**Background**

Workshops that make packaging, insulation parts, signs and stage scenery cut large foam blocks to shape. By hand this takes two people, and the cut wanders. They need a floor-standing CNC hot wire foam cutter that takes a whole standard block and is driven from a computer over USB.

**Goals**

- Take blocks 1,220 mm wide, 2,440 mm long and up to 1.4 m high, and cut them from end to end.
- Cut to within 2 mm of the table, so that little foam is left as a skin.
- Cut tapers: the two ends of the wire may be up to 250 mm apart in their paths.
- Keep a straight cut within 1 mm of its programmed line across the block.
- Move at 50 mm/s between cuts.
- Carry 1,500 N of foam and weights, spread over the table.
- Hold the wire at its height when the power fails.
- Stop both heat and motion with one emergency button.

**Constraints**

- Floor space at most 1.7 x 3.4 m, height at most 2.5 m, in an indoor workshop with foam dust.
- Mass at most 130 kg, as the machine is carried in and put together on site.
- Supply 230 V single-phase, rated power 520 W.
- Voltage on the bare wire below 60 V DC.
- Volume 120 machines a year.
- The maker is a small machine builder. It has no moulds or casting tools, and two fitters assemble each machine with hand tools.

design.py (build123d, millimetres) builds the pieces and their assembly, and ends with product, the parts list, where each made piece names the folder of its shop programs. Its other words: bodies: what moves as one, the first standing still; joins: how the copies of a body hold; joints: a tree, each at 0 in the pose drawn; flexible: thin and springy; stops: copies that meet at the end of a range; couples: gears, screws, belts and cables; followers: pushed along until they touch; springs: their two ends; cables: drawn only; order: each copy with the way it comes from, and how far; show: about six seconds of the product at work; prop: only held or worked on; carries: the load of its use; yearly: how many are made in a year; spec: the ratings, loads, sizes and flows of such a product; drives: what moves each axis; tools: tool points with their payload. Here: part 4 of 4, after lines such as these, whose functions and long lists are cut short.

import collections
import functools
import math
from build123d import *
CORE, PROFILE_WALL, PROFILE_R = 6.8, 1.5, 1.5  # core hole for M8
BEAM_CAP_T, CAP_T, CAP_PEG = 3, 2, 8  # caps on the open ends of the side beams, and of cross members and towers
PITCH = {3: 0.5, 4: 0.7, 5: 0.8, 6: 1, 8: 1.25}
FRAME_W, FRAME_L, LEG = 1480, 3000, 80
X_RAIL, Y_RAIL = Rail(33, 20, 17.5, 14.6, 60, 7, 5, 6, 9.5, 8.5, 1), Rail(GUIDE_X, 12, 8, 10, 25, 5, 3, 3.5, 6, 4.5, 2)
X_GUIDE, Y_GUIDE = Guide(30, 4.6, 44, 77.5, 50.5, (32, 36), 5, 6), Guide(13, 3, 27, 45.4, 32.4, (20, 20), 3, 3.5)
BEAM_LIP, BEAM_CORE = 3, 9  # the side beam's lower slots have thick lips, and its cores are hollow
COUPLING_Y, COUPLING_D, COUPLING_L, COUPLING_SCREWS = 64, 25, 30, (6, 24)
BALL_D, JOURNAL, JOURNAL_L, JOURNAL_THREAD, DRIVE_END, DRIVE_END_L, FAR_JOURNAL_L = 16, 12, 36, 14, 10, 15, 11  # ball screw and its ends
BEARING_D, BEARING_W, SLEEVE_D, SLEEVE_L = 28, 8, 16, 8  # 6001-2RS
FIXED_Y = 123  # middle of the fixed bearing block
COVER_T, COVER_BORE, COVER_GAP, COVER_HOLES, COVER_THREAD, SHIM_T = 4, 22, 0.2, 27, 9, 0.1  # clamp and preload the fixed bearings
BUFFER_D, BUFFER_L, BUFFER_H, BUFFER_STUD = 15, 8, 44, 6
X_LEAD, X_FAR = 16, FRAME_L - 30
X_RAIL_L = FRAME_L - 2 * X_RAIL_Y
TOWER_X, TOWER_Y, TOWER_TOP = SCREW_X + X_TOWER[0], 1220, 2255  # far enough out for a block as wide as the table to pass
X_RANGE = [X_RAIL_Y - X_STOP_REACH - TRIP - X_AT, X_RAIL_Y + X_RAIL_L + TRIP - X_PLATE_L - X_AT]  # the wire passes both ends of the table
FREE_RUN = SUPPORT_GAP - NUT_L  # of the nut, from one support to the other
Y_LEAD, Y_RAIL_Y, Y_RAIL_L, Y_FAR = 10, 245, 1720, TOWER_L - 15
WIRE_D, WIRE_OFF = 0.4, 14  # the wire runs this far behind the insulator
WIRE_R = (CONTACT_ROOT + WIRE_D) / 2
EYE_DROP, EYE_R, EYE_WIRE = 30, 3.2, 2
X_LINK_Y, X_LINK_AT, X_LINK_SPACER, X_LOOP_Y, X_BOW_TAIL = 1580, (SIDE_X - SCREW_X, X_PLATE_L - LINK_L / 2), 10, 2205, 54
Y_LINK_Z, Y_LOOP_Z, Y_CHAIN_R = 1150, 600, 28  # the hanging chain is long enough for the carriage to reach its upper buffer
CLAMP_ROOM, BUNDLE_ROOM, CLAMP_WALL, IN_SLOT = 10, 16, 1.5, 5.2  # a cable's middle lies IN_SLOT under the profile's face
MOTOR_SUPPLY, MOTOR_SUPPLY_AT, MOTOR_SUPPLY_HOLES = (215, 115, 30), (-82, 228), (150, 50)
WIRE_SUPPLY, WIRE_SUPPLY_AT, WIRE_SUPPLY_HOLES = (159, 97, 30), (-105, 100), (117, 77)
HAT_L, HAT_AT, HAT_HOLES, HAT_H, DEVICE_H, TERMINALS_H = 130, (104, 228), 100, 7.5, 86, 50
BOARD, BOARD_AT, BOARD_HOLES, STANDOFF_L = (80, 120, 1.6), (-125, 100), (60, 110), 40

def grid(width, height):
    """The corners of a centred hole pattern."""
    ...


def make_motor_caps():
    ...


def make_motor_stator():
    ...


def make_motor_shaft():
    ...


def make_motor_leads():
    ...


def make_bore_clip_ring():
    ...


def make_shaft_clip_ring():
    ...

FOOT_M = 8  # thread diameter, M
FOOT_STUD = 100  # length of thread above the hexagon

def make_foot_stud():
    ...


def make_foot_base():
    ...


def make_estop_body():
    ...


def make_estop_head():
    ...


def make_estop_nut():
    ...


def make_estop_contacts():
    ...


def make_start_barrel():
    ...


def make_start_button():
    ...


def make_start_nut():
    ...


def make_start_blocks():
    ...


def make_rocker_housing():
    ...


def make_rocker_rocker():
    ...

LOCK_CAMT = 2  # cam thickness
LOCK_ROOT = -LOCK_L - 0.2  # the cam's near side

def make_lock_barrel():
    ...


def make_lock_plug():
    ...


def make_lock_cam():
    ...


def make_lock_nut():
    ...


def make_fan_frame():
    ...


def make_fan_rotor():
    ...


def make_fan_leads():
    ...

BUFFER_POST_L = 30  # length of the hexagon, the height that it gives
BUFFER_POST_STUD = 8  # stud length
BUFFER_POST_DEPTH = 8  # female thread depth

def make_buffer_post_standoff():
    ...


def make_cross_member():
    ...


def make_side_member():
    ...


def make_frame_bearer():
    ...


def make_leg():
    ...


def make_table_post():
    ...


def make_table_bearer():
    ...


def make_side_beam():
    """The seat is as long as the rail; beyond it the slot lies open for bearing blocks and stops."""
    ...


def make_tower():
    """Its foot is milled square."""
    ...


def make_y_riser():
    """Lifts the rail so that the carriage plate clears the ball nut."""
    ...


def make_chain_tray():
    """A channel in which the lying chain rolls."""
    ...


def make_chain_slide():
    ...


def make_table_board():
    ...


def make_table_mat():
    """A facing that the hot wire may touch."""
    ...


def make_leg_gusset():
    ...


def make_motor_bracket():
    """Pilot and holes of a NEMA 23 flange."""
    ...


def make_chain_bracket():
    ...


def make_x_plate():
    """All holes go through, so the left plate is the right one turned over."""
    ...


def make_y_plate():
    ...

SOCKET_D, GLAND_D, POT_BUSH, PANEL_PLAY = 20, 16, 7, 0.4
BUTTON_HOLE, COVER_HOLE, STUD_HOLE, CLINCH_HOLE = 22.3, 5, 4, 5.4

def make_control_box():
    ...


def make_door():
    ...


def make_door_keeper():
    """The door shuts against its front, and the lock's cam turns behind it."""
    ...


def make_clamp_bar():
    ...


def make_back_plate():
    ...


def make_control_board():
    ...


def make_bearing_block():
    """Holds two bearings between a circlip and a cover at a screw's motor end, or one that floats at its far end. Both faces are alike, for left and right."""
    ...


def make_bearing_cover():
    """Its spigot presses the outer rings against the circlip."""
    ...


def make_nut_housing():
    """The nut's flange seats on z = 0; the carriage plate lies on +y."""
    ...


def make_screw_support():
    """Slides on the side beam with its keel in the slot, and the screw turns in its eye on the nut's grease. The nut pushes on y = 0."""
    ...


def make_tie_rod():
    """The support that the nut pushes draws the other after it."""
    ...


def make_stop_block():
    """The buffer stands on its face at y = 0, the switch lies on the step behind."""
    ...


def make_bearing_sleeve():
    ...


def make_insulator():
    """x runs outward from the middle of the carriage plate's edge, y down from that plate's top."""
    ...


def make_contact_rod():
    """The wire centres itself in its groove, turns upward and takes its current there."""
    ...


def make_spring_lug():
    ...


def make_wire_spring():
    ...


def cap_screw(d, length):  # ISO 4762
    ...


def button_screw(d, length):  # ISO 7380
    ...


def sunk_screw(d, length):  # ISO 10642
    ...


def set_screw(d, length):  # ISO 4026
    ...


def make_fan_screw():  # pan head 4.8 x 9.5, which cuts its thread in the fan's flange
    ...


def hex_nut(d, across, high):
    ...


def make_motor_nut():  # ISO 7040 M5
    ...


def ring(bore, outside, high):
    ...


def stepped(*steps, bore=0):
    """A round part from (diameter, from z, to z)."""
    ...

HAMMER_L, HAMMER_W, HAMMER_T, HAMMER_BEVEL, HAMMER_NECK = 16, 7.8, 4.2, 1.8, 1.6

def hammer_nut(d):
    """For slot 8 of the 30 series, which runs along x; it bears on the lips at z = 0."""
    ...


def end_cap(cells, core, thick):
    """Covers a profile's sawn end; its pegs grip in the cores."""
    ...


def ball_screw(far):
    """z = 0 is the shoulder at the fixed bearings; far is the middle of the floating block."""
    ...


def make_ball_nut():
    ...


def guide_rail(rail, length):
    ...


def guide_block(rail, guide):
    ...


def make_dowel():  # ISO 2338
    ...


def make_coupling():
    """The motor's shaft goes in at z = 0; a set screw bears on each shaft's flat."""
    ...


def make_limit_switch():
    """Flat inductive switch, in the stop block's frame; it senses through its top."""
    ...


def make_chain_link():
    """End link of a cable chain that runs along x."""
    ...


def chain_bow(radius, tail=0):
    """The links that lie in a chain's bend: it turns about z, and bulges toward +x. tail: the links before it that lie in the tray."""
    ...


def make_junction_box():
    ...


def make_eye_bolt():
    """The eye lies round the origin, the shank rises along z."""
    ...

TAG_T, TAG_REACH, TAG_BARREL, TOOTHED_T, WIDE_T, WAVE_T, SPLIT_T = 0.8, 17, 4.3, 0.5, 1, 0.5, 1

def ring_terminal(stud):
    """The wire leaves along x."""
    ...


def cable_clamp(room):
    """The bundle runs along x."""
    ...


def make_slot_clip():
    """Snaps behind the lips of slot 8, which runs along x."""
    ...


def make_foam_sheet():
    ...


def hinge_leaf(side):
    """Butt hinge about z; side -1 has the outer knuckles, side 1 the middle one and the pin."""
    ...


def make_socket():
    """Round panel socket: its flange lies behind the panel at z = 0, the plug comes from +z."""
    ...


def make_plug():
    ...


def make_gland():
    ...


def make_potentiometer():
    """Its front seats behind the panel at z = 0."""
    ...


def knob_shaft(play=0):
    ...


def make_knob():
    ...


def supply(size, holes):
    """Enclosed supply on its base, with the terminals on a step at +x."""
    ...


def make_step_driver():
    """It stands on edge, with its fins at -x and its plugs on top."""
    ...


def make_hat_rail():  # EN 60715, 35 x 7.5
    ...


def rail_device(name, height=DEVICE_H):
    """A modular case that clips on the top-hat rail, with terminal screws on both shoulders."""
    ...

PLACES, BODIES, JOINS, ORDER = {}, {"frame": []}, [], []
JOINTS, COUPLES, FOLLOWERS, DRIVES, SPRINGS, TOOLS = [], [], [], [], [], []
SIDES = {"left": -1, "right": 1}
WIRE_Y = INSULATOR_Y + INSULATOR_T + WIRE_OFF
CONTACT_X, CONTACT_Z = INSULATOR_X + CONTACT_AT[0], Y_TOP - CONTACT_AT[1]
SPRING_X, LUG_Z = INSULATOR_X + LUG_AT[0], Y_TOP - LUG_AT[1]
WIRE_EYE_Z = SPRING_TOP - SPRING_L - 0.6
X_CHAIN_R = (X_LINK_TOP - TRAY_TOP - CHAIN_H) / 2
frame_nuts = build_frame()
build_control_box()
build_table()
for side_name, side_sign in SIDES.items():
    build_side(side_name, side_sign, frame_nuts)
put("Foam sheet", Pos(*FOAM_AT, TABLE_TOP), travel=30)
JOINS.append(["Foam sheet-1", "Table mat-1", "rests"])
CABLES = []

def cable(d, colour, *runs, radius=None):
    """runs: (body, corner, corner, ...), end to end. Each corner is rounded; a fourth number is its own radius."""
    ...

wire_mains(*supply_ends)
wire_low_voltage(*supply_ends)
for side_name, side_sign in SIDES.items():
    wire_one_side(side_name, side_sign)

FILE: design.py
# The cutting wire, nickel-chromium 80/20, 11.4 ohms between the contacts
cable(WIRE_D, "#b0604a paint", ("left carriage", (-SPRING_X, WIRE_Y, WIRE_EYE_Z - TAG_REACH), (-SPRING_X, WIRE_Y, CONTACT_Z - WIRE_R)),
      ("right carriage", (SPRING_X, WIRE_Y, CONTACT_Z - WIRE_R), (SPRING_X, WIRE_Y, WIRE_EYE_Z - TAG_REACH)), radius=WIRE_R)


def placed(piece, shape):
    return [place * shape for place in PLACES[piece]]


if __name__ == "__main__":
    assembly = Compound(children=[
        *placed("Cross member", make_cross_member()),  # Cross member
        *placed("Side member", make_side_member()),  # Side member
        *placed("Frame bearer", make_frame_bearer()),  # Frame bearer
        *placed("Leg", make_leg()),  # Leg
        *placed("Table post", make_table_post()),  # Table post
        *placed("Table bearer", make_table_bearer()),  # Table bearer
        *placed("Side beam", make_side_beam()),  # Side beam
        *placed("Tower", make_tower()),  # Tower
        *placed("Y riser", make_y_riser()),  # Y riser
        *placed("Chain tray", make_chain_tray()),  # Chain tray
        *placed("Chain slide", make_chain_slide()),  # Chain slide
        *placed("Leg gusset", make_leg_gusset()),  # Leg gusset
        *placed("Table board", make_table_board()),  # Table board
        *placed("Table mat", make_table_mat()),  # Table mat
        *placed("Motor bracket", make_motor_bracket()),  # Motor bracket
        *placed("Bearing block", make_bearing_block()),  # Bearing block
        *placed("Bearing cover", make_bearing_cover()),  # Bearing cover
        *placed("Bearing sleeve", make_bearing_sleeve()),  # Bearing sleeve
        *placed("Nut housing", make_nut_housing()),  # Nut housing
        *placed("Screw support", make_screw_support()),  # Screw support
        *placed("Tie rod", make_tie_rod()),  # Tie rod
        *placed("Stop block", make_stop_block()),  # Stop block
        *placed("X plate", make_x_plate()),  # X plate
        *placed("Y plate", make_y_plate()),  # Y plate
        *placed("Chain bracket", make_chain_bracket()),  # Chain bracket
        *placed("Insulator", make_insulator()),  # Insulator
        *placed("Contact rod", make_contact_rod()),  # Contact rod
        *placed("Spring lug", make_spring_lug()),  # Spring lug
        *placed("Wire spring", make_wire_spring()),  # Wire spring
        *placed("Control box", make_control_box()),  # Control box
        *placed("Door", make_door()),  # Door
        *placed("Door keeper", make_door_keeper()),  # Door keeper
        *placed("Clamp bar", make_clamp_bar()),  # Clamp bar
        *placed("Back plate", make_back_plate()),  # Back plate
        *placed("Control board", make_control_board()),  # Control board
        *placed("Motor stator", make_motor_stator()),  # Motor stator
        *placed("Motor caps", make_motor_caps()),  # Motor caps
        *placed("Motor shaft", make_motor_shaft()),  # Motor shaft
        *placed("Motor leads", make_motor_leads()),  # Motor leads
        *placed("X ball screw", ball_screw(X_FAR)),  # X ball screw
        *placed("X ball nut", make_ball_nut()),  # X ball nut
        *placed("X rail", guide_rail(X_RAIL, X_RAIL_L)),  # X rail
        *placed("X guide block", guide_block(X_RAIL, X_GUIDE)),  # X guide block
        *placed("Y ball screw", ball_screw(Y_FAR)),  # Y ball screw
        *placed("Y ball nut", make_ball_nut()),  # Y ball nut
        *placed("Y rail", guide_rail(Y_RAIL, Y_RAIL_L)),  # Y rail
        *placed("Y guide block", guide_block(Y_RAIL, Y_GUIDE)),  # Y guide block
        *placed("Coupling", make_coupling()),  # Coupling
        *placed("Bearing outer ring", ring(17.7, BEARING_D, BEARING_W)),  # Bearing outer ring
        *placed("Bearing inner ring", ring(JOURNAL, 17.1, BEARING_W)),  # Bearing inner ring
        *placed("Bearing shim", ring(20, BEARING_D, SHIM_T)),  # Bearing shim
        *placed("Bore circlip", make_bore_clip_ring()),  # Bore circlip
        *placed("Shaft circlip", make_shaft_clip_ring()),  # Shaft circlip
        *placed("Bearing nut, thread lock", hex_nut(12, 18, 6)),  # Bearing nut, thread lock
        *placed("Motor nut", make_motor_nut()),  # Motor nut
        *placed("Buffer", stepped((4, -BUFFER_STUD, 0), (BUFFER_D, 0, BUFFER_L))),  # Buffer
        *placed("Buffer post", make_buffer_post_standoff()),  # Buffer post
        *placed("Limit switch", make_limit_switch()),  # Limit switch
        *placed("Chain end link", make_chain_link()),  # Chain end link
        *placed("X chain bow", chain_bow(X_CHAIN_R, X_BOW_TAIL)),  # X chain bow
        *placed("Y chain bow", chain_bow(Y_CHAIN_R)),  # Y chain bow
        *placed("Junction box", make_junction_box()),  # Junction box
        *placed("Eye bolt", make_eye_bolt()),  # Eye bolt
        *placed("Tension nut", stepped((8, 0, 5.2), (16, 5.2, 9.2), bore=4)),  # Tension nut
        *placed("Wire eye", ring_terminal(3)),  # Wire eye
        *placed("Heater terminal", ring_terminal(5)),  # Heater terminal
        *placed("Earth terminal", ring_terminal(4)),  # Earth terminal
        *placed("Foot stud", make_foot_stud()),  # Foot stud
        *placed("Foot base", make_foot_base()),  # Foot base
        *placed("Foot nut", hex_nut(8, 13, 6.8)),  # Foot nut
        *placed("Foot washer", ring(8.4, 16, 1.6)),  # Foot washer
        *placed("End cap", end_cap(2, BEAM_CORE, BEAM_CAP_T)),  # End cap
        *placed("Member cap", end_cap(1, CORE, CAP_T)),  # Member cap
        *placed("Tower cap", end_cap(2, CORE, CAP_T)),  # Tower cap
        *placed("Frame bolt", cap_screw(8, 35)),  # Frame bolt
        *placed("Table screw", sunk_screw(8, 60)),  # Table screw
        *placed("Tower bolt", cap_screw(8, 35)),  # Tower bolt
        *placed("Dowel", make_dowel()),  # Dowel
        *placed("Beam bolt", cap_screw(6, 30)),  # Beam bolt
        *placed("Corner bolt", cap_screw(6, 40)),  # Corner bolt
        *placed("Block screw", cap_screw(6, 20)),  # Block screw
        *placed("Bracket screw, thread lock", button_screw(6, 10)),  # Bracket screw, thread lock
        *placed("Motor screw", cap_screw(5, 16)),  # Motor screw
        *placed("Nut screw", cap_screw(5, 20)),  # Nut screw
        *placed("Contact screw", button_screw(5, 16)),  # Contact screw
        *placed("Terminal screw", button_screw(5, 10)),  # Terminal screw
        *placed("Rail screw", cap_screw(5, 20)),  # Rail screw
        *placed("Small rail screw", cap_screw(3, 8)),  # Small rail screw
        *placed("Guide screw", cap_screw(5, 20)),  # Guide screw
        *placed("Small guide screw", cap_screw(3, 12)),  # Small guide screw
        *placed("Housing screw", cap_screw(4, 25)),  # Housing screw
        *placed("Lug screw", cap_screw(4, 12)),  # Lug screw
        *placed("Bearing screw, thread lock", button_screw(4, 12)),  # Bearing screw, thread lock
        *placed("Plate screw", cap_screw(4, 16)),  # Plate screw
        *placed("Set screw, thread lock", set_screw(4, 8)),  # Set screw, thread lock
        *placed("Link screw", sunk_screw(4, 10)),  # Link screw
        *placed("Long link screw", sunk_screw(4, 25)),  # Long link screw
        *placed("Slide screw", sunk_screw(4, 25)),  # Slide screw
        *placed("Junction screw", button_screw(4, 10)),  # Junction screw
        *placed("Cover screw", button_screw(4, 8)),  # Cover screw
        *placed("Supply screw, thread lock", button_screw(4, 6)),  # Supply screw, thread lock
        *placed("Switch screw", cap_screw(3, 12)),  # Switch screw
        *placed("Tie screw, thread lock", cap_screw(3, 12)),  # Tie screw, thread lock
        *placed("Board screw", button_screw(3, 8)),  # Board screw
        *placed("Hammer nut M4", hammer_nut(4)),  # Hammer nut M4
        *placed("Hammer nut M6", hammer_nut(6)),  # Hammer nut M6
        *placed("Fan screw", make_fan_screw()),  # Fan screw
        *placed("Toothed washer", ring(4.3, 8, TOOTHED_T)),  # Toothed washer
        *placed("Wave washer", ring(5.3, 10, WAVE_T)),  # Wave washer
        *placed("Split washer", ring(3.1, 5.6, SPLIT_T)),  # Split washer
        *placed("Cable clamp", cable_clamp(CLAMP_ROOM)),  # Cable clamp
        *placed("Bundle clamp", cable_clamp(BUNDLE_ROOM)),  # Bundle clamp
        *placed("Slot clip", make_slot_clip()),  # Slot clip
        *placed("Wide washer", ring(4.3, 12, WIDE_T)),  # Wide washer
        *placed("Beam washer", ring(6.4, 12, 1.6)),  # Beam washer
        *placed("Nut M4", hex_nut(4, 7, 3.2)),  # Nut M4
        *placed("Stud", stepped((4, 0, 12))),  # Stud
        *placed("Short stud", stepped((4, 0, 8))),  # Short stud
        *placed("Clinch nut M4", stepped((CLINCH_HOLE, -0.9, 0), (7.9, 0, 2), bore=4)),  # Clinch nut M4
        *placed("Link spacer", ring(4.3, 8, X_LINK_SPACER)),  # Link spacer
        *placed("Standoff", hex_nut(3, 5.5, STANDOFF_L)),  # Standoff
        *placed("Hinge fixed leaf", hinge_leaf(-1)),  # Hinge fixed leaf
        *placed("Hinge door leaf", hinge_leaf(1)),  # Hinge door leaf
        *placed("Lock barrel", make_lock_barrel()),  # Lock barrel
        *placed("Lock plug", make_lock_plug()),  # Lock plug
        *placed("Lock cam", make_lock_cam()),  # Lock cam
        *placed("Lock nut ring", make_lock_nut()),  # Lock nut ring
        *placed("Mains switch housing", make_rocker_housing()),  # Mains switch housing
        *placed("Mains switch rocker", make_rocker_rocker()),  # Mains switch rocker
        *placed("Emergency stop body", make_estop_body()),  # Emergency stop body
        *placed("Emergency stop head", make_estop_head()),  # Emergency stop head
        *placed("Emergency stop nut", make_estop_nut()),  # Emergency stop nut
        *placed("Emergency stop contacts", make_estop_contacts()),  # Emergency stop contacts
        *placed("Start button barrel", make_start_barrel()),  # Start button barrel
        *placed("Start button cap", make_start_button()),  # Start button cap
        *placed("Start button nut", make_start_nut()),  # Start button nut
        *placed("Start button contacts", make_start_blocks()),  # Start button contacts
        *placed("Heat potentiometer", make_potentiometer()),  # Heat potentiometer
        *placed("Potentiometer shaft", knob_shaft()),  # Potentiometer shaft
        *placed("Potentiometer nut", hex_nut(POT_BUSH, 10, 2)),  # Potentiometer nut
        *placed("Heat knob", make_knob()),  # Heat knob
        *placed("Motor socket", make_socket()),  # Motor socket
        *placed("Motor plug", make_plug()),  # Motor plug
        *placed("Tower socket", make_socket()),  # Tower socket
        *placed("Tower plug", make_plug()),  # Tower plug
        *placed("USB socket", make_socket()),  # USB socket
        *placed("USB plug", make_plug()),  # USB plug
        *placed("Socket nut", hex_nut(SOCKET_D, 23, 2)),  # Socket nut
        *placed("Gland", make_gland()),  # Gland
        *placed("Gland nut", hex_nut(GLAND_D, 22, 5)),  # Gland nut
        *placed("Fan frame", make_fan_frame()),  # Fan frame
        *placed("Fan rotor", make_fan_rotor()),  # Fan rotor
        *placed("Fan leads", make_fan_leads()),  # Fan leads
        *placed("Motor supply", supply(MOTOR_SUPPLY, MOTOR_SUPPLY_HOLES)),  # Motor supply
        *placed("Wire supply", supply(WIRE_SUPPLY, WIRE_SUPPLY_HOLES)),  # Wire supply
        *placed("Step driver", make_step_driver()),  # Step driver
        *placed("Top-hat rail", make_hat_rail()),  # Top-hat rail
        *placed("Heat relay", rail_device("Heat relay")),  # Heat relay
        *placed("Contactor", rail_device("Contactor")),  # Contactor
        *placed("Breaker", rail_device("Breaker")),  # Breaker
        *placed("Control supply", rail_device("Control supply")),  # Control supply
        *placed("Terminal block", rail_device("Terminal block", TERMINALS_H)),  # Terminal block
        *placed("Foam sheet", make_foam_sheet()),  # Foam sheet
    ])


def made(folder, material, look):
    return {"folder": folder, "material": material, "finish": look}


def bought(name, material, look, grams, *threads):
    return {"bought": name, "material": material, "finish": look, "grams": grams, **({"threads": list(threads)} if threads else {})}


def thread(d, start, end, pitch=None, male=False, at=(0, 0)):
    return {"male": male, "d": d, "pitch": pitch or PITCH[d], "from": [*at, start], "to": [*at, end]}


def show_moves(*stations):
    """stations: (X, Y, seconds, at a steady feed). The screw supports stand still until a nut meets one, and then go with it."""
    moves, supports = [], 0
    for x, y, seconds, steady in stations:
        supports = min(max(supports, x - X_RANGE[1]), x - X_RANGE[1] + FREE_RUN)
        move = {f"{side} {joint}": value for side in SIDES for joint, value in (("X", x), ("Y", y), ("X supports", supports))}
        moves.append({"move": move, "seconds": seconds, "steady": steady})
    return moves


SHOW_X, SHOW_Y = -1080, -617
BOX_PAINT, CHAIN = "#a4a5a3 paint", "cable chain 10 x 15, bend radius 28"
X_SCREW_SET, Y_SCREW_SET = (f"ball screw and nut 16 x {lead}, thread {far - FIXED_Y - 12} long, DIN 69051" for lead, far in ((X_LEAD, X_FAR), (Y_LEAD, Y_FAR)))
X_GUIDE_SET = f"profile rail and carriage 20, standard, {X_RAIL_L} long, 17.8 kN"
Y_GUIDE_SET = f"profile rail and carriage miniature 12, long, {Y_RAIL_L} long, 3.72 kN"
X_GUIDE_THREADS, Y_GUIDE_THREADS = ([thread(g.screw, g.height, g.height - g.deep, at=(x, y)) for y, x in grid(*g.holes)] for g in (X_GUIDE, Y_GUIDE))

product = {
    "name": "CNC hot wire foam cutter",
    "yearly": 120,
    "pieces": {
        "Cross member": made("cross_member", "aluminium 6063-T6", "aluminium"),
        "Side member": made("side_member", "aluminium 6063-T6", "aluminium"),
        "Frame bearer": made("frame_bearer", "aluminium 6063-T6", "aluminium"),
        "Leg": made("leg", "aluminium 6063-T6", "aluminium"),
        "Table post": made("table_post", "aluminium 6063-T6", "aluminium"),
        "Table bearer": made("table_bearer", "aluminium 6063-T6", "aluminium"),
        "Side beam": made("side_beam", "aluminium 6063-T6", "aluminium"),
        "Tower": made("tower", "aluminium 6063-T6", "aluminium"),
        "Y riser": made("y_riser", "aluminium 6063-T6", "aluminium"),
        "Chain tray": made("chain_tray", "aluminium 6063-T6", "aluminium"),
        "Chain slide": made("chain_slide", "aluminium 6063-T6", "aluminium"),
        "Leg gusset": made("leg_gusset", "steel DC01", "zinc steel"),
        "Table board": made("table_board", "plywood", "plywood"),
        "Table mat": made("table_mat", "phenolic laminate", "black plastic"),
        "Motor bracket": made("motor_bracket", "steel DC01", "black paint"),
        "Bearing block": made("bearing_block", "aluminium 6061-T6", "black anodised"),
        "Bearing cover": made("bearing_cover", "aluminium 6061-T6", "black anodised"),
        "Bearing sleeve": made("bearing_sleeve", "free-cutting steel 11SMnPb30", "blackened steel"),
        "Nut housing": made("nut_housing", "aluminium 6061-T6", "aluminium"),
        "Screw support": made("screw_support", "acetal (POM)", "black plastic"),
        "Tie rod": made("tie_rod", "aluminium 6061-T6", "aluminium"),
        "Stop block": made("stop_block", "aluminium 6061-T6", "aluminium"),
        "X plate": made("x_plate", "aluminium 6061-T6", "aluminium"),
        "Y plate": made("y_plate", "aluminium 6061-T6", "aluminium"),
        "Chain bracket": made("chain_bracket", "steel DC01", "zinc steel"),
        "Insulator": made("insulator", "phenolic laminate", "light grey plastic"),
        "Contact rod": made("contact_rod", "brass C360", "brass"),
        "Spring lug": made("spring_lug", "brass C360", "brass"),
        "Wire spring": made("wire_spring", "stainless steel 304", "stainless steel"),
        "Control box": made("control_box", "steel DC01", BOX_PAINT),
        "Door": made("door", "steel DC01", BOX_PAINT),
        "Door keeper": made("door_keeper", "steel DC01", BOX_PAINT),
        "Clamp bar": made("clamp_bar", "mild steel S235", "zinc steel"),
        "Back plate": made("back_plate", "steel DC01", BOX_PAINT),
        "Control board": made("control_board", "FR4", "green plastic"),
        "Motor stator": bought("NEMA stepper motor 23, 56 x 56, D shaft 8, 1.2 N m", "laminated steel", "black paint", 584.8),
        "Motor caps": bought("NEMA stepper motor 23, 56 x 56, D shaft 8, 1.2 N m", "die-cast aluminium", "aluminium", 105.8),
        "Motor shaft": bought("NEMA stepper motor 23, 56 x 56, D shaft 8, 1.2 N m", "stainless steel 303", "ground steel", 9.4),
        "Motor leads": bought("NEMA stepper motor 23, 56 x 56, D shaft 8, 1.2 N m", "copper wire in pvc", "red plastic", 0.36),
        "X ball screw": bought(X_SCREW_SET, "bearing steel", "grey steel", round(1.4 * (X_FAR - FIXED_Y) + 40), thread(JOURNAL, -JOURNAL_L, JOURNAL_THREAD - JOURNAL_L, 1, male=True)),
        "X ball nut": bought(X_SCREW_SET, "bearing steel", "grey steel", 241),
        "X rail": bought(X_GUIDE_SET, "bearing steel", "ground steel", round(2.21 * X_RAIL_L)),
        "X guide block": bought(X_GUIDE_SET, "bearing steel", "ground steel", 300, *X_GUIDE_THREADS),
        "Y ball screw": bought(Y_SCREW_SET, "bearing steel", "grey steel", round(1.4 * (Y_FAR - FIXED_Y) + 40), thread(JOURNAL, -JOURNAL_L, JOURNAL_THREAD - JOURNAL_L, 1, male=True)),
        "Y ball nut": bought(Y_SCREW_SET, "bearing steel", "grey steel", 241),
        "Y rail": bought(Y_GUIDE_SET, "bearing steel", "ground steel", round(0.65 * Y_RAIL_L)),
        "Y guide block": bought(Y_GUIDE_SET, "bearing steel", "ground steel", 54, *Y_GUIDE_THREADS),
        "Coupling": bought("flexible beam coupling 8 x 10, 25 x 30, 2 N m", "aluminium", "aluminium", 30, *[{"male": False, "d": 4, "pitch": 0.7, "from": [0, COUPLING_D / 2, z], "to": [0, 5, z]} for z in COUPLING_SCREWS]),
        "Bearing outer ring": {"bought": "BEARING 6001"},
        "Bearing inner ring": {"bought": "BEARING 6001"},
        "Bearing shim": bought(f"shim ring 20 x 28 x {SHIM_T}, steel, DIN 988", "steel strip, cold rolled", "steel", 0.237),
        "Bore circlip": {**bought("bore circlip DIN 472 28 x 1.2, groove 29.4 x 1.3", "spring steel", "blackened spring steel", 1.777), "flexible": True},
        "Shaft circlip": {**bought("shaft circlip DIN 471 12 x 1, groove 11.5 x 1.1", "spring steel", "blackened spring steel", 0.496), "flexible": True},
        "Bearing nut, thread lock": {"bought": "ISO4035 M12x1"},
        "Motor nut": {"bought": "ISO7040 M5"},
        "Buffer": bought("rubber bump stop 15 x 8, stud M4", "rubber", "black rubber", 4, thread(4, 0, -BUFFER_STUD, male=True)),
        "Buffer post": bought("male-female hexagon standoff M4 x 30 + 8, 7 across flats, brass", "brass", "brass", 10.82,
                              thread(4, -1.05, -BUFFER_POST_STUD, male=True), thread(4, BUFFER_POST_L, BUFFER_POST_L - BUFFER_POST_DEPTH)),
        "Limit switch": bought("flat inductive limit switch 30 x 18 x 10, 24 V, NPN normally closed, 5 mm", "ABS", "dark grey plastic", 15),
        "Chain end link": bought(CHAIN, "PA6", "black plastic", 7),
        "X chain bow": bought(CHAIN, "PA6", "black plastic", 20),
        "Y chain bow": bought(CHAIN, "PA6", "black plastic", 20),
        "Junction box": bought("junction box 56 x 28 x 26, 12 terminals, 50 V 5 A", "PA6", "dark grey plastic", 45),
        "Eye bolt": bought("eye bolt M4 x 45", "stainless steel", "stainless steel", 6, thread(4, 10, EYE_R + 45, male=True)),
        "Tension nut": {"bought": "DIN466 M4"},
        "Wire eye": bought("nickel crimp eye for resistance wire", "nickel", "nickel", 0.6),
        "Heater terminal": bought("insulated ring tag M5, 1.5 mm2", "copper", "tin", 0.6),
        "Earth terminal": bought("earth ring tag M4, 1.5 mm2", "copper", "tin", 0.6),
        "Foot stud": bought("levelling foot M8 x 100, base 40, 200 kg", "zinc steel", "zinc steel", 46, thread(FOOT_M, 0, FOOT_STUD, male=True)),
        "Foot base": bought("levelling foot M8 x 100, base 40, 200 kg", "PA6", "black plastic", 6),
        "Foot nut": {"bought": "ISO4032 M8"},
        "Foot washer": {"bought": "ISO7089 M8"},
        "End cap": bought("soft end cap for profile 30 x 60", "TPE", "black plastic", 6),
        "Member cap": bought("soft end cap for profile 30 x 30, core 6.8", "TPE", "light grey plastic", 2),
        "Tower cap": bought("soft end cap for profile 30 x 60, cores 6.8", "TPE", "light grey plastic", 4),
        "Frame bolt": {"bought": "ISO4762 M8x35"},
        "Table screw": {"bought": "ISO10642 M8x60"},
        "Tower bolt": {"bought": "ISO4762 M8x35"},
        "Dowel": {"bought": "ISO2338 8x24"},
        "Beam bolt": {"bought": "ISO4762 M6x30"},
        "Corner bolt": {"bought": "ISO4762 M6x40"},
        "Block screw": {"bought": "ISO4762 M6x20"},
        "Bracket screw, thread lock": {"bought": "ISO7380 M6x10"},
        "Motor screw": {"bought": "ISO4762 M5x16"},
        "Nut screw": {"bought": "ISO4762 M5x20"},
        "Contact screw": {"bought": "ISO7380 M5x16"},
        "Terminal screw": {"bought": "ISO7380 M5x10"},
        "Rail screw": {"bought": "ISO4762 M5x20"},
        "Small rail screw": {"bought": "ISO4762 M3x8"},
        "Guide screw": {"bought": "ISO4762 M5x20"},
        "Small guide screw": {"bought": "ISO4762 M3x12"},
        "Housing screw": {"bought": "ISO4762 M4x25"},
        "Lug screw": {"bought": "ISO4762 M4x12"},
        "Bearing screw, thread lock": {"bought": "ISO7380 M4x12"},
        "Plate screw": {"bought": "ISO4762 M4x16"},
        "Set screw, thread lock": {"bought": "ISO4026 M4x8"},
        "Link screw": {"bought": "ISO10642 M4x10"},
        "Long link screw": {"bought": "ISO10642 M4x25"},
        "Slide screw": {"bought": "ISO10642 M4x25"},
        "Junction screw": {"bought": "ISO7380 M4x10"},
        "Cover screw": {"bought": "ISO7380 M4x8"},
        "Supply screw, thread lock": {"bought": "ISO7380 M4x6"},
        "Switch screw": {"bought": "ISO4762 M3x12"},
        "Tie screw, thread lock": {"bought": "ISO4762 M3x12"},
        "Board screw": {"bought": "ISO7380 M3x8"},
        "Hammer nut M4": bought("hammer nut for profile 30, slot 8, M4, steel", "mild steel", "zinc steel", 3.6, thread(4, HAMMER_NECK, -HAMMER_T)),
        "Hammer nut M6": bought("hammer nut for profile 30, slot 8, M6, steel", "mild steel", "zinc steel", 3.6, thread(6, HAMMER_NECK, -HAMMER_T)),
        "Fan screw": {"bought": "TAPPING 4.8x9.5"},
        "Toothed washer": bought("toothed lock washer M4, DIN 6798 A", "spring steel", "zinc steel", 0.2),
        "Wave washer": {"bought": "DIN137 M5"},
        "Split washer": bought("spring lock washer M3, DIN 7980, square section, 3.1 x 5.6 x 1", "zinc steel", "zinc steel", 0.102),
        "Cable clamp": bought("self-adhesive cable clamp 19 x 19, for bundles to 9 mm", "PA6", "light grey plastic", 1.2),
        "Bundle clamp": bought("self-adhesive cable clamp 25 x 25, for bundles to 15 mm", "PA6", "light grey plastic", 2),
        "Slot clip": bought("snap-in cover clip for slot 8, 40 long", "PP", "light grey plastic", 0.5),
        "Wide washer": bought("large washer M4, ISO 7093", "mild steel", "zinc steel", 0.8),
        "Beam washer": {"bought": "ISO7089 M6"},
        "Nut M4": {"bought": "ISO4032 M4"},
        "Stud": {"bought": "STUD M4x12"},
        "Short stud": {"bought": "STUD M4x8"},
        "Clinch nut M4": {"bought": "CLINCH M4"},
        "Link spacer": bought("distance sleeve 4.3 x 8 x 10", "aluminium", "aluminium", 1),
        "Standoff": bought("hexagon standoff M3 x 40, 5.5 across flats, brass", "brass", "brass", 7, thread(3, 0, 10), thread(3, STANDOFF_L, STANDOFF_L - 10)),
        "Hinge fixed leaf": bought("weldable butt hinge 40 x 32 x 1.2, bare steel", "mild steel", "grey paint", 8),
        "Hinge door leaf": bought("weldable butt hinge 40 x 32 x 1.2, bare steel", "mild steel", "grey paint", 7),
        "Lock barrel": bought("cabinet cam lock, barrel 16 x 16, screw-on cam 42", "zinc die-cast", "chrome", 11.6, thread(16, 0, -16, 1, male=True)),
        "Lock plug": bought("cabinet cam lock, barrel 16 x 16, screw-on cam 42", "zinc die-cast", "zinc steel", 9.5, thread(4, LOCK_ROOT - LOCK_CAMT + 0.2, LOCK_ROOT + 7.5)),
        "Lock cam": bought("cabinet cam lock, barrel 16 x 16, screw-on cam 42", "zinc steel", "zinc steel", 7),

        "Lock nut ring": bought("cabinet cam lock, barrel 16 x 16, screw-on cam 42", "zinc steel", "zinc steel", 2.2, thread(16, -2, -4.5, 1)),
        "Mains switch housing": bought("lit rocker switch 31 x 25, cut-out 28.5 x 22, 2-pole, 16 A, 230 V", "pa66", "black plastic", 11.2),
        "Mains switch rocker": bought("lit rocker switch 31 x 25, cut-out 28.5 x 22, 2-pole, 16 A, 230 V", "pc", "red plastic", 3.8),
        "Emergency stop body": bought("emergency stop button 22 mm, 30 mm head, twist release, 1 NC", "pa6", "black plastic", 14, thread(22, -13, -0.5, 1.5, male=True)),
        "Emergency stop head": bought("emergency stop button 22 mm, 30 mm head, twist release, 1 NC", "pa6", "red plastic", 9),
        "Emergency stop nut": bought("emergency stop button 22 mm, 30 mm head, twist release, 1 NC", "pa6", "grey plastic", 4, thread(22, -8.1, -2, 1.5)),
        "Emergency stop contacts": bought("emergency stop button 22 mm, 30 mm head, twist release, 1 NC", "pa6", "grey plastic", 17),
        "Start button barrel": bought("green push button for a plain 22 mm hole, momentary, 1 NO, 230 V 6 A", "pa66", "black plastic", 12, thread(22, -1, -14, 1.5, male=True)),
        "Start button cap": bought("green push button for a plain 22 mm hole, momentary, 1 NO, 230 V 6 A", "pc", "green plastic", 2.5),
        "Start button nut": bought("green push button for a plain 22 mm hole, momentary, 1 NO, 230 V 6 A", "pa66", "grey plastic", 3, thread(22, -2, -7, 1.5)),
        "Start button contacts": bought("green push button for a plain 22 mm hole, momentary, 1 NO, 230 V 6 A", "pa66", "grey plastic", 19),
        "Heat potentiometer": bought("panel potentiometer 10k linear, M7 bush, 6 mm D shaft", "steel", "zinc steel", 7, thread(POT_BUSH, 0, 7, 0.75, male=True)),
        "Potentiometer shaft": bought("panel potentiometer 10k linear, M7 bush, 6 mm D shaft", "aluminium", "aluminium", 2),
        "Potentiometer nut": bought("potentiometer nut M7 x 0.75", "brass", "nickel", 1, thread(POT_BUSH, 0, 2, 0.75)),
        "Heat knob": bought("fluted knob 20 x 16, push-on, 6 mm D", "ABS", "black plastic", 3),
        "Motor socket": bought("keyed round panel socket 20 mm, 8 pins, 5 A", "zinc", "nickel", 20, thread(SOCKET_D, 0, 13, 1, male=True)),
        "Motor plug": bought("keyed round cable plug 20 mm, 8 pins, 5 A", "zinc", "nickel", 42, thread(SOCKET_D, 6, 13, 1)),
        "Tower socket": bought("keyed round panel socket 20 mm, 12 pins, 5 A", "zinc", "nickel", 20, thread(SOCKET_D, 0, 13, 1, male=True)),
        "Tower plug": bought("keyed round cable plug 20 mm, 12 pins, 5 A", "zinc", "nickel", 42, thread(SOCKET_D, 6, 13, 1)),
        "USB socket": bought("keyed round panel socket 20 mm, 4 pins, 5 A", "zinc", "nickel", 20, thread(SOCKET_D, 0, 13, 1, male=True)),
        "USB plug": bought("keyed round cable plug 20 mm, 4 pins, 5 A", "zinc", "nickel", 42, thread(SOCKET_D, 6, 13, 1)),
        "Socket nut": bought("socket nut M20 x 1", "brass", "nickel", 2.4, thread(SOCKET_D, 0, 2, 1)),
        "Gland": bought("nylon cord gland M16 x 1.5, cable 4.5 to 10 mm", "PA6", "light grey plastic", 6, thread(GLAND_D, 0, -8, 1.5, male=True)),
        "Gland nut": bought("gland locknut M16 x 1.5", "PA6", "light grey plastic", 1.3, thread(GLAND_D, 0, 5, 1.5)),
        "Fan frame": bought("axial fan 60 x 60 x 25, 24 V, 38 m3/h", "pbt, glass-filled", "black plastic", 37.7),
        "Fan rotor": bought("axial fan 60 x 60 x 25, 24 V, 38 m3/h", "pbt, glass-filled, on a steel ring magnet", "dark grey plastic", 26.0),
        "Fan leads": bought("axial fan 60 x 60 x 25, 24 V, 38 m3/h", "copper wire in pvc", "red and black plastic", 0.17),
        "Motor supply": bought("enclosed power supply 230 V to 36 V, 350 W, 9.7 A", "aluminium", "aluminium", 760, *[thread(4, 0, 6, at=h) for h in grid(*MOTOR_SUPPLY_HOLES)]),
        "Wire supply": bought("adjustable isolated power supply 230 V to 0-36 V, 150 W, 4.2 A, current-limited", "aluminium", "aluminium", 480, *[thread(4, 0, 6, at=h) for h in grid(*WIRE_SUPPLY_HOLES)]),
        "Step driver": bought("microstepping driver 20 to 50 V, 4.2 A", "aluminium", "black paint", 230),
        "Top-hat rail": bought("top-hat rail 35 x 7.5 x 130", "mild steel", "zinc steel", 45),
        "Heat relay": bought("rail solid state relay 230 V 6 A, control 24 V DC", "PA6", "dark grey plastic", 70),
        "Contactor": bought("modular contactor, 4 NO, 230 V 25 A, coil 24 V DC", "PA6", "light grey plastic", 220),
        "Breaker": bought("circuit breaker 1P+N, 230 V, C6 A", "PA6", "white plastic", 110),
        "Control supply": bought("rail power supply 230 V to 24 V, 15 W, 0.63 A", "PA6", "grey plastic", 80),
        "Terminal block": bought("rail terminal block L, N and earth, 400 V 24 A", "PA6", "grey plastic", 50),
        "Foam sheet": {**bought("polyethylene foam sheet 2120 x 1050 x 20", "foam", "#e4e4e6 plastic", 900), "prop": True},
    },
    "bodies": BODIES,
    "joins": JOINS,
    "joints": JOINTS,
    "stops": [{"joint": "door", "at": 0, "between": ["Door-1", "Door keeper-1"]}],
    "couples": COUPLES,
    "followers": FOLLOWERS,
    "drives": DRIVES,
    "tools": TOOLS,
    "springs": SPRINGS,
    "cables": CABLES,
    "order": ORDER,
    "carries": [{"on": ["Table mat-1"], "newtons": 1500}],
    "show": show_moves((X_RANGE[1] - FREE_RUN, 0, 0.2, True), (SHOW_X, -450, 1, False), (SHOW_X, SHOW_Y, 0.5, False), (SHOW_X + FREE_RUN, SHOW_Y, 1.2, True),
                       (1150, SHOW_Y, 0.7, True), (1200, -450, 0.5, False), (600, 650, 1.2, False), (0, 0, 1, False)),
    "spec": {"size": [FRAME_W, FRAME_L, TOWER_TOP], "grams": 117000,
             "volts": 230, "watts": 520},
}
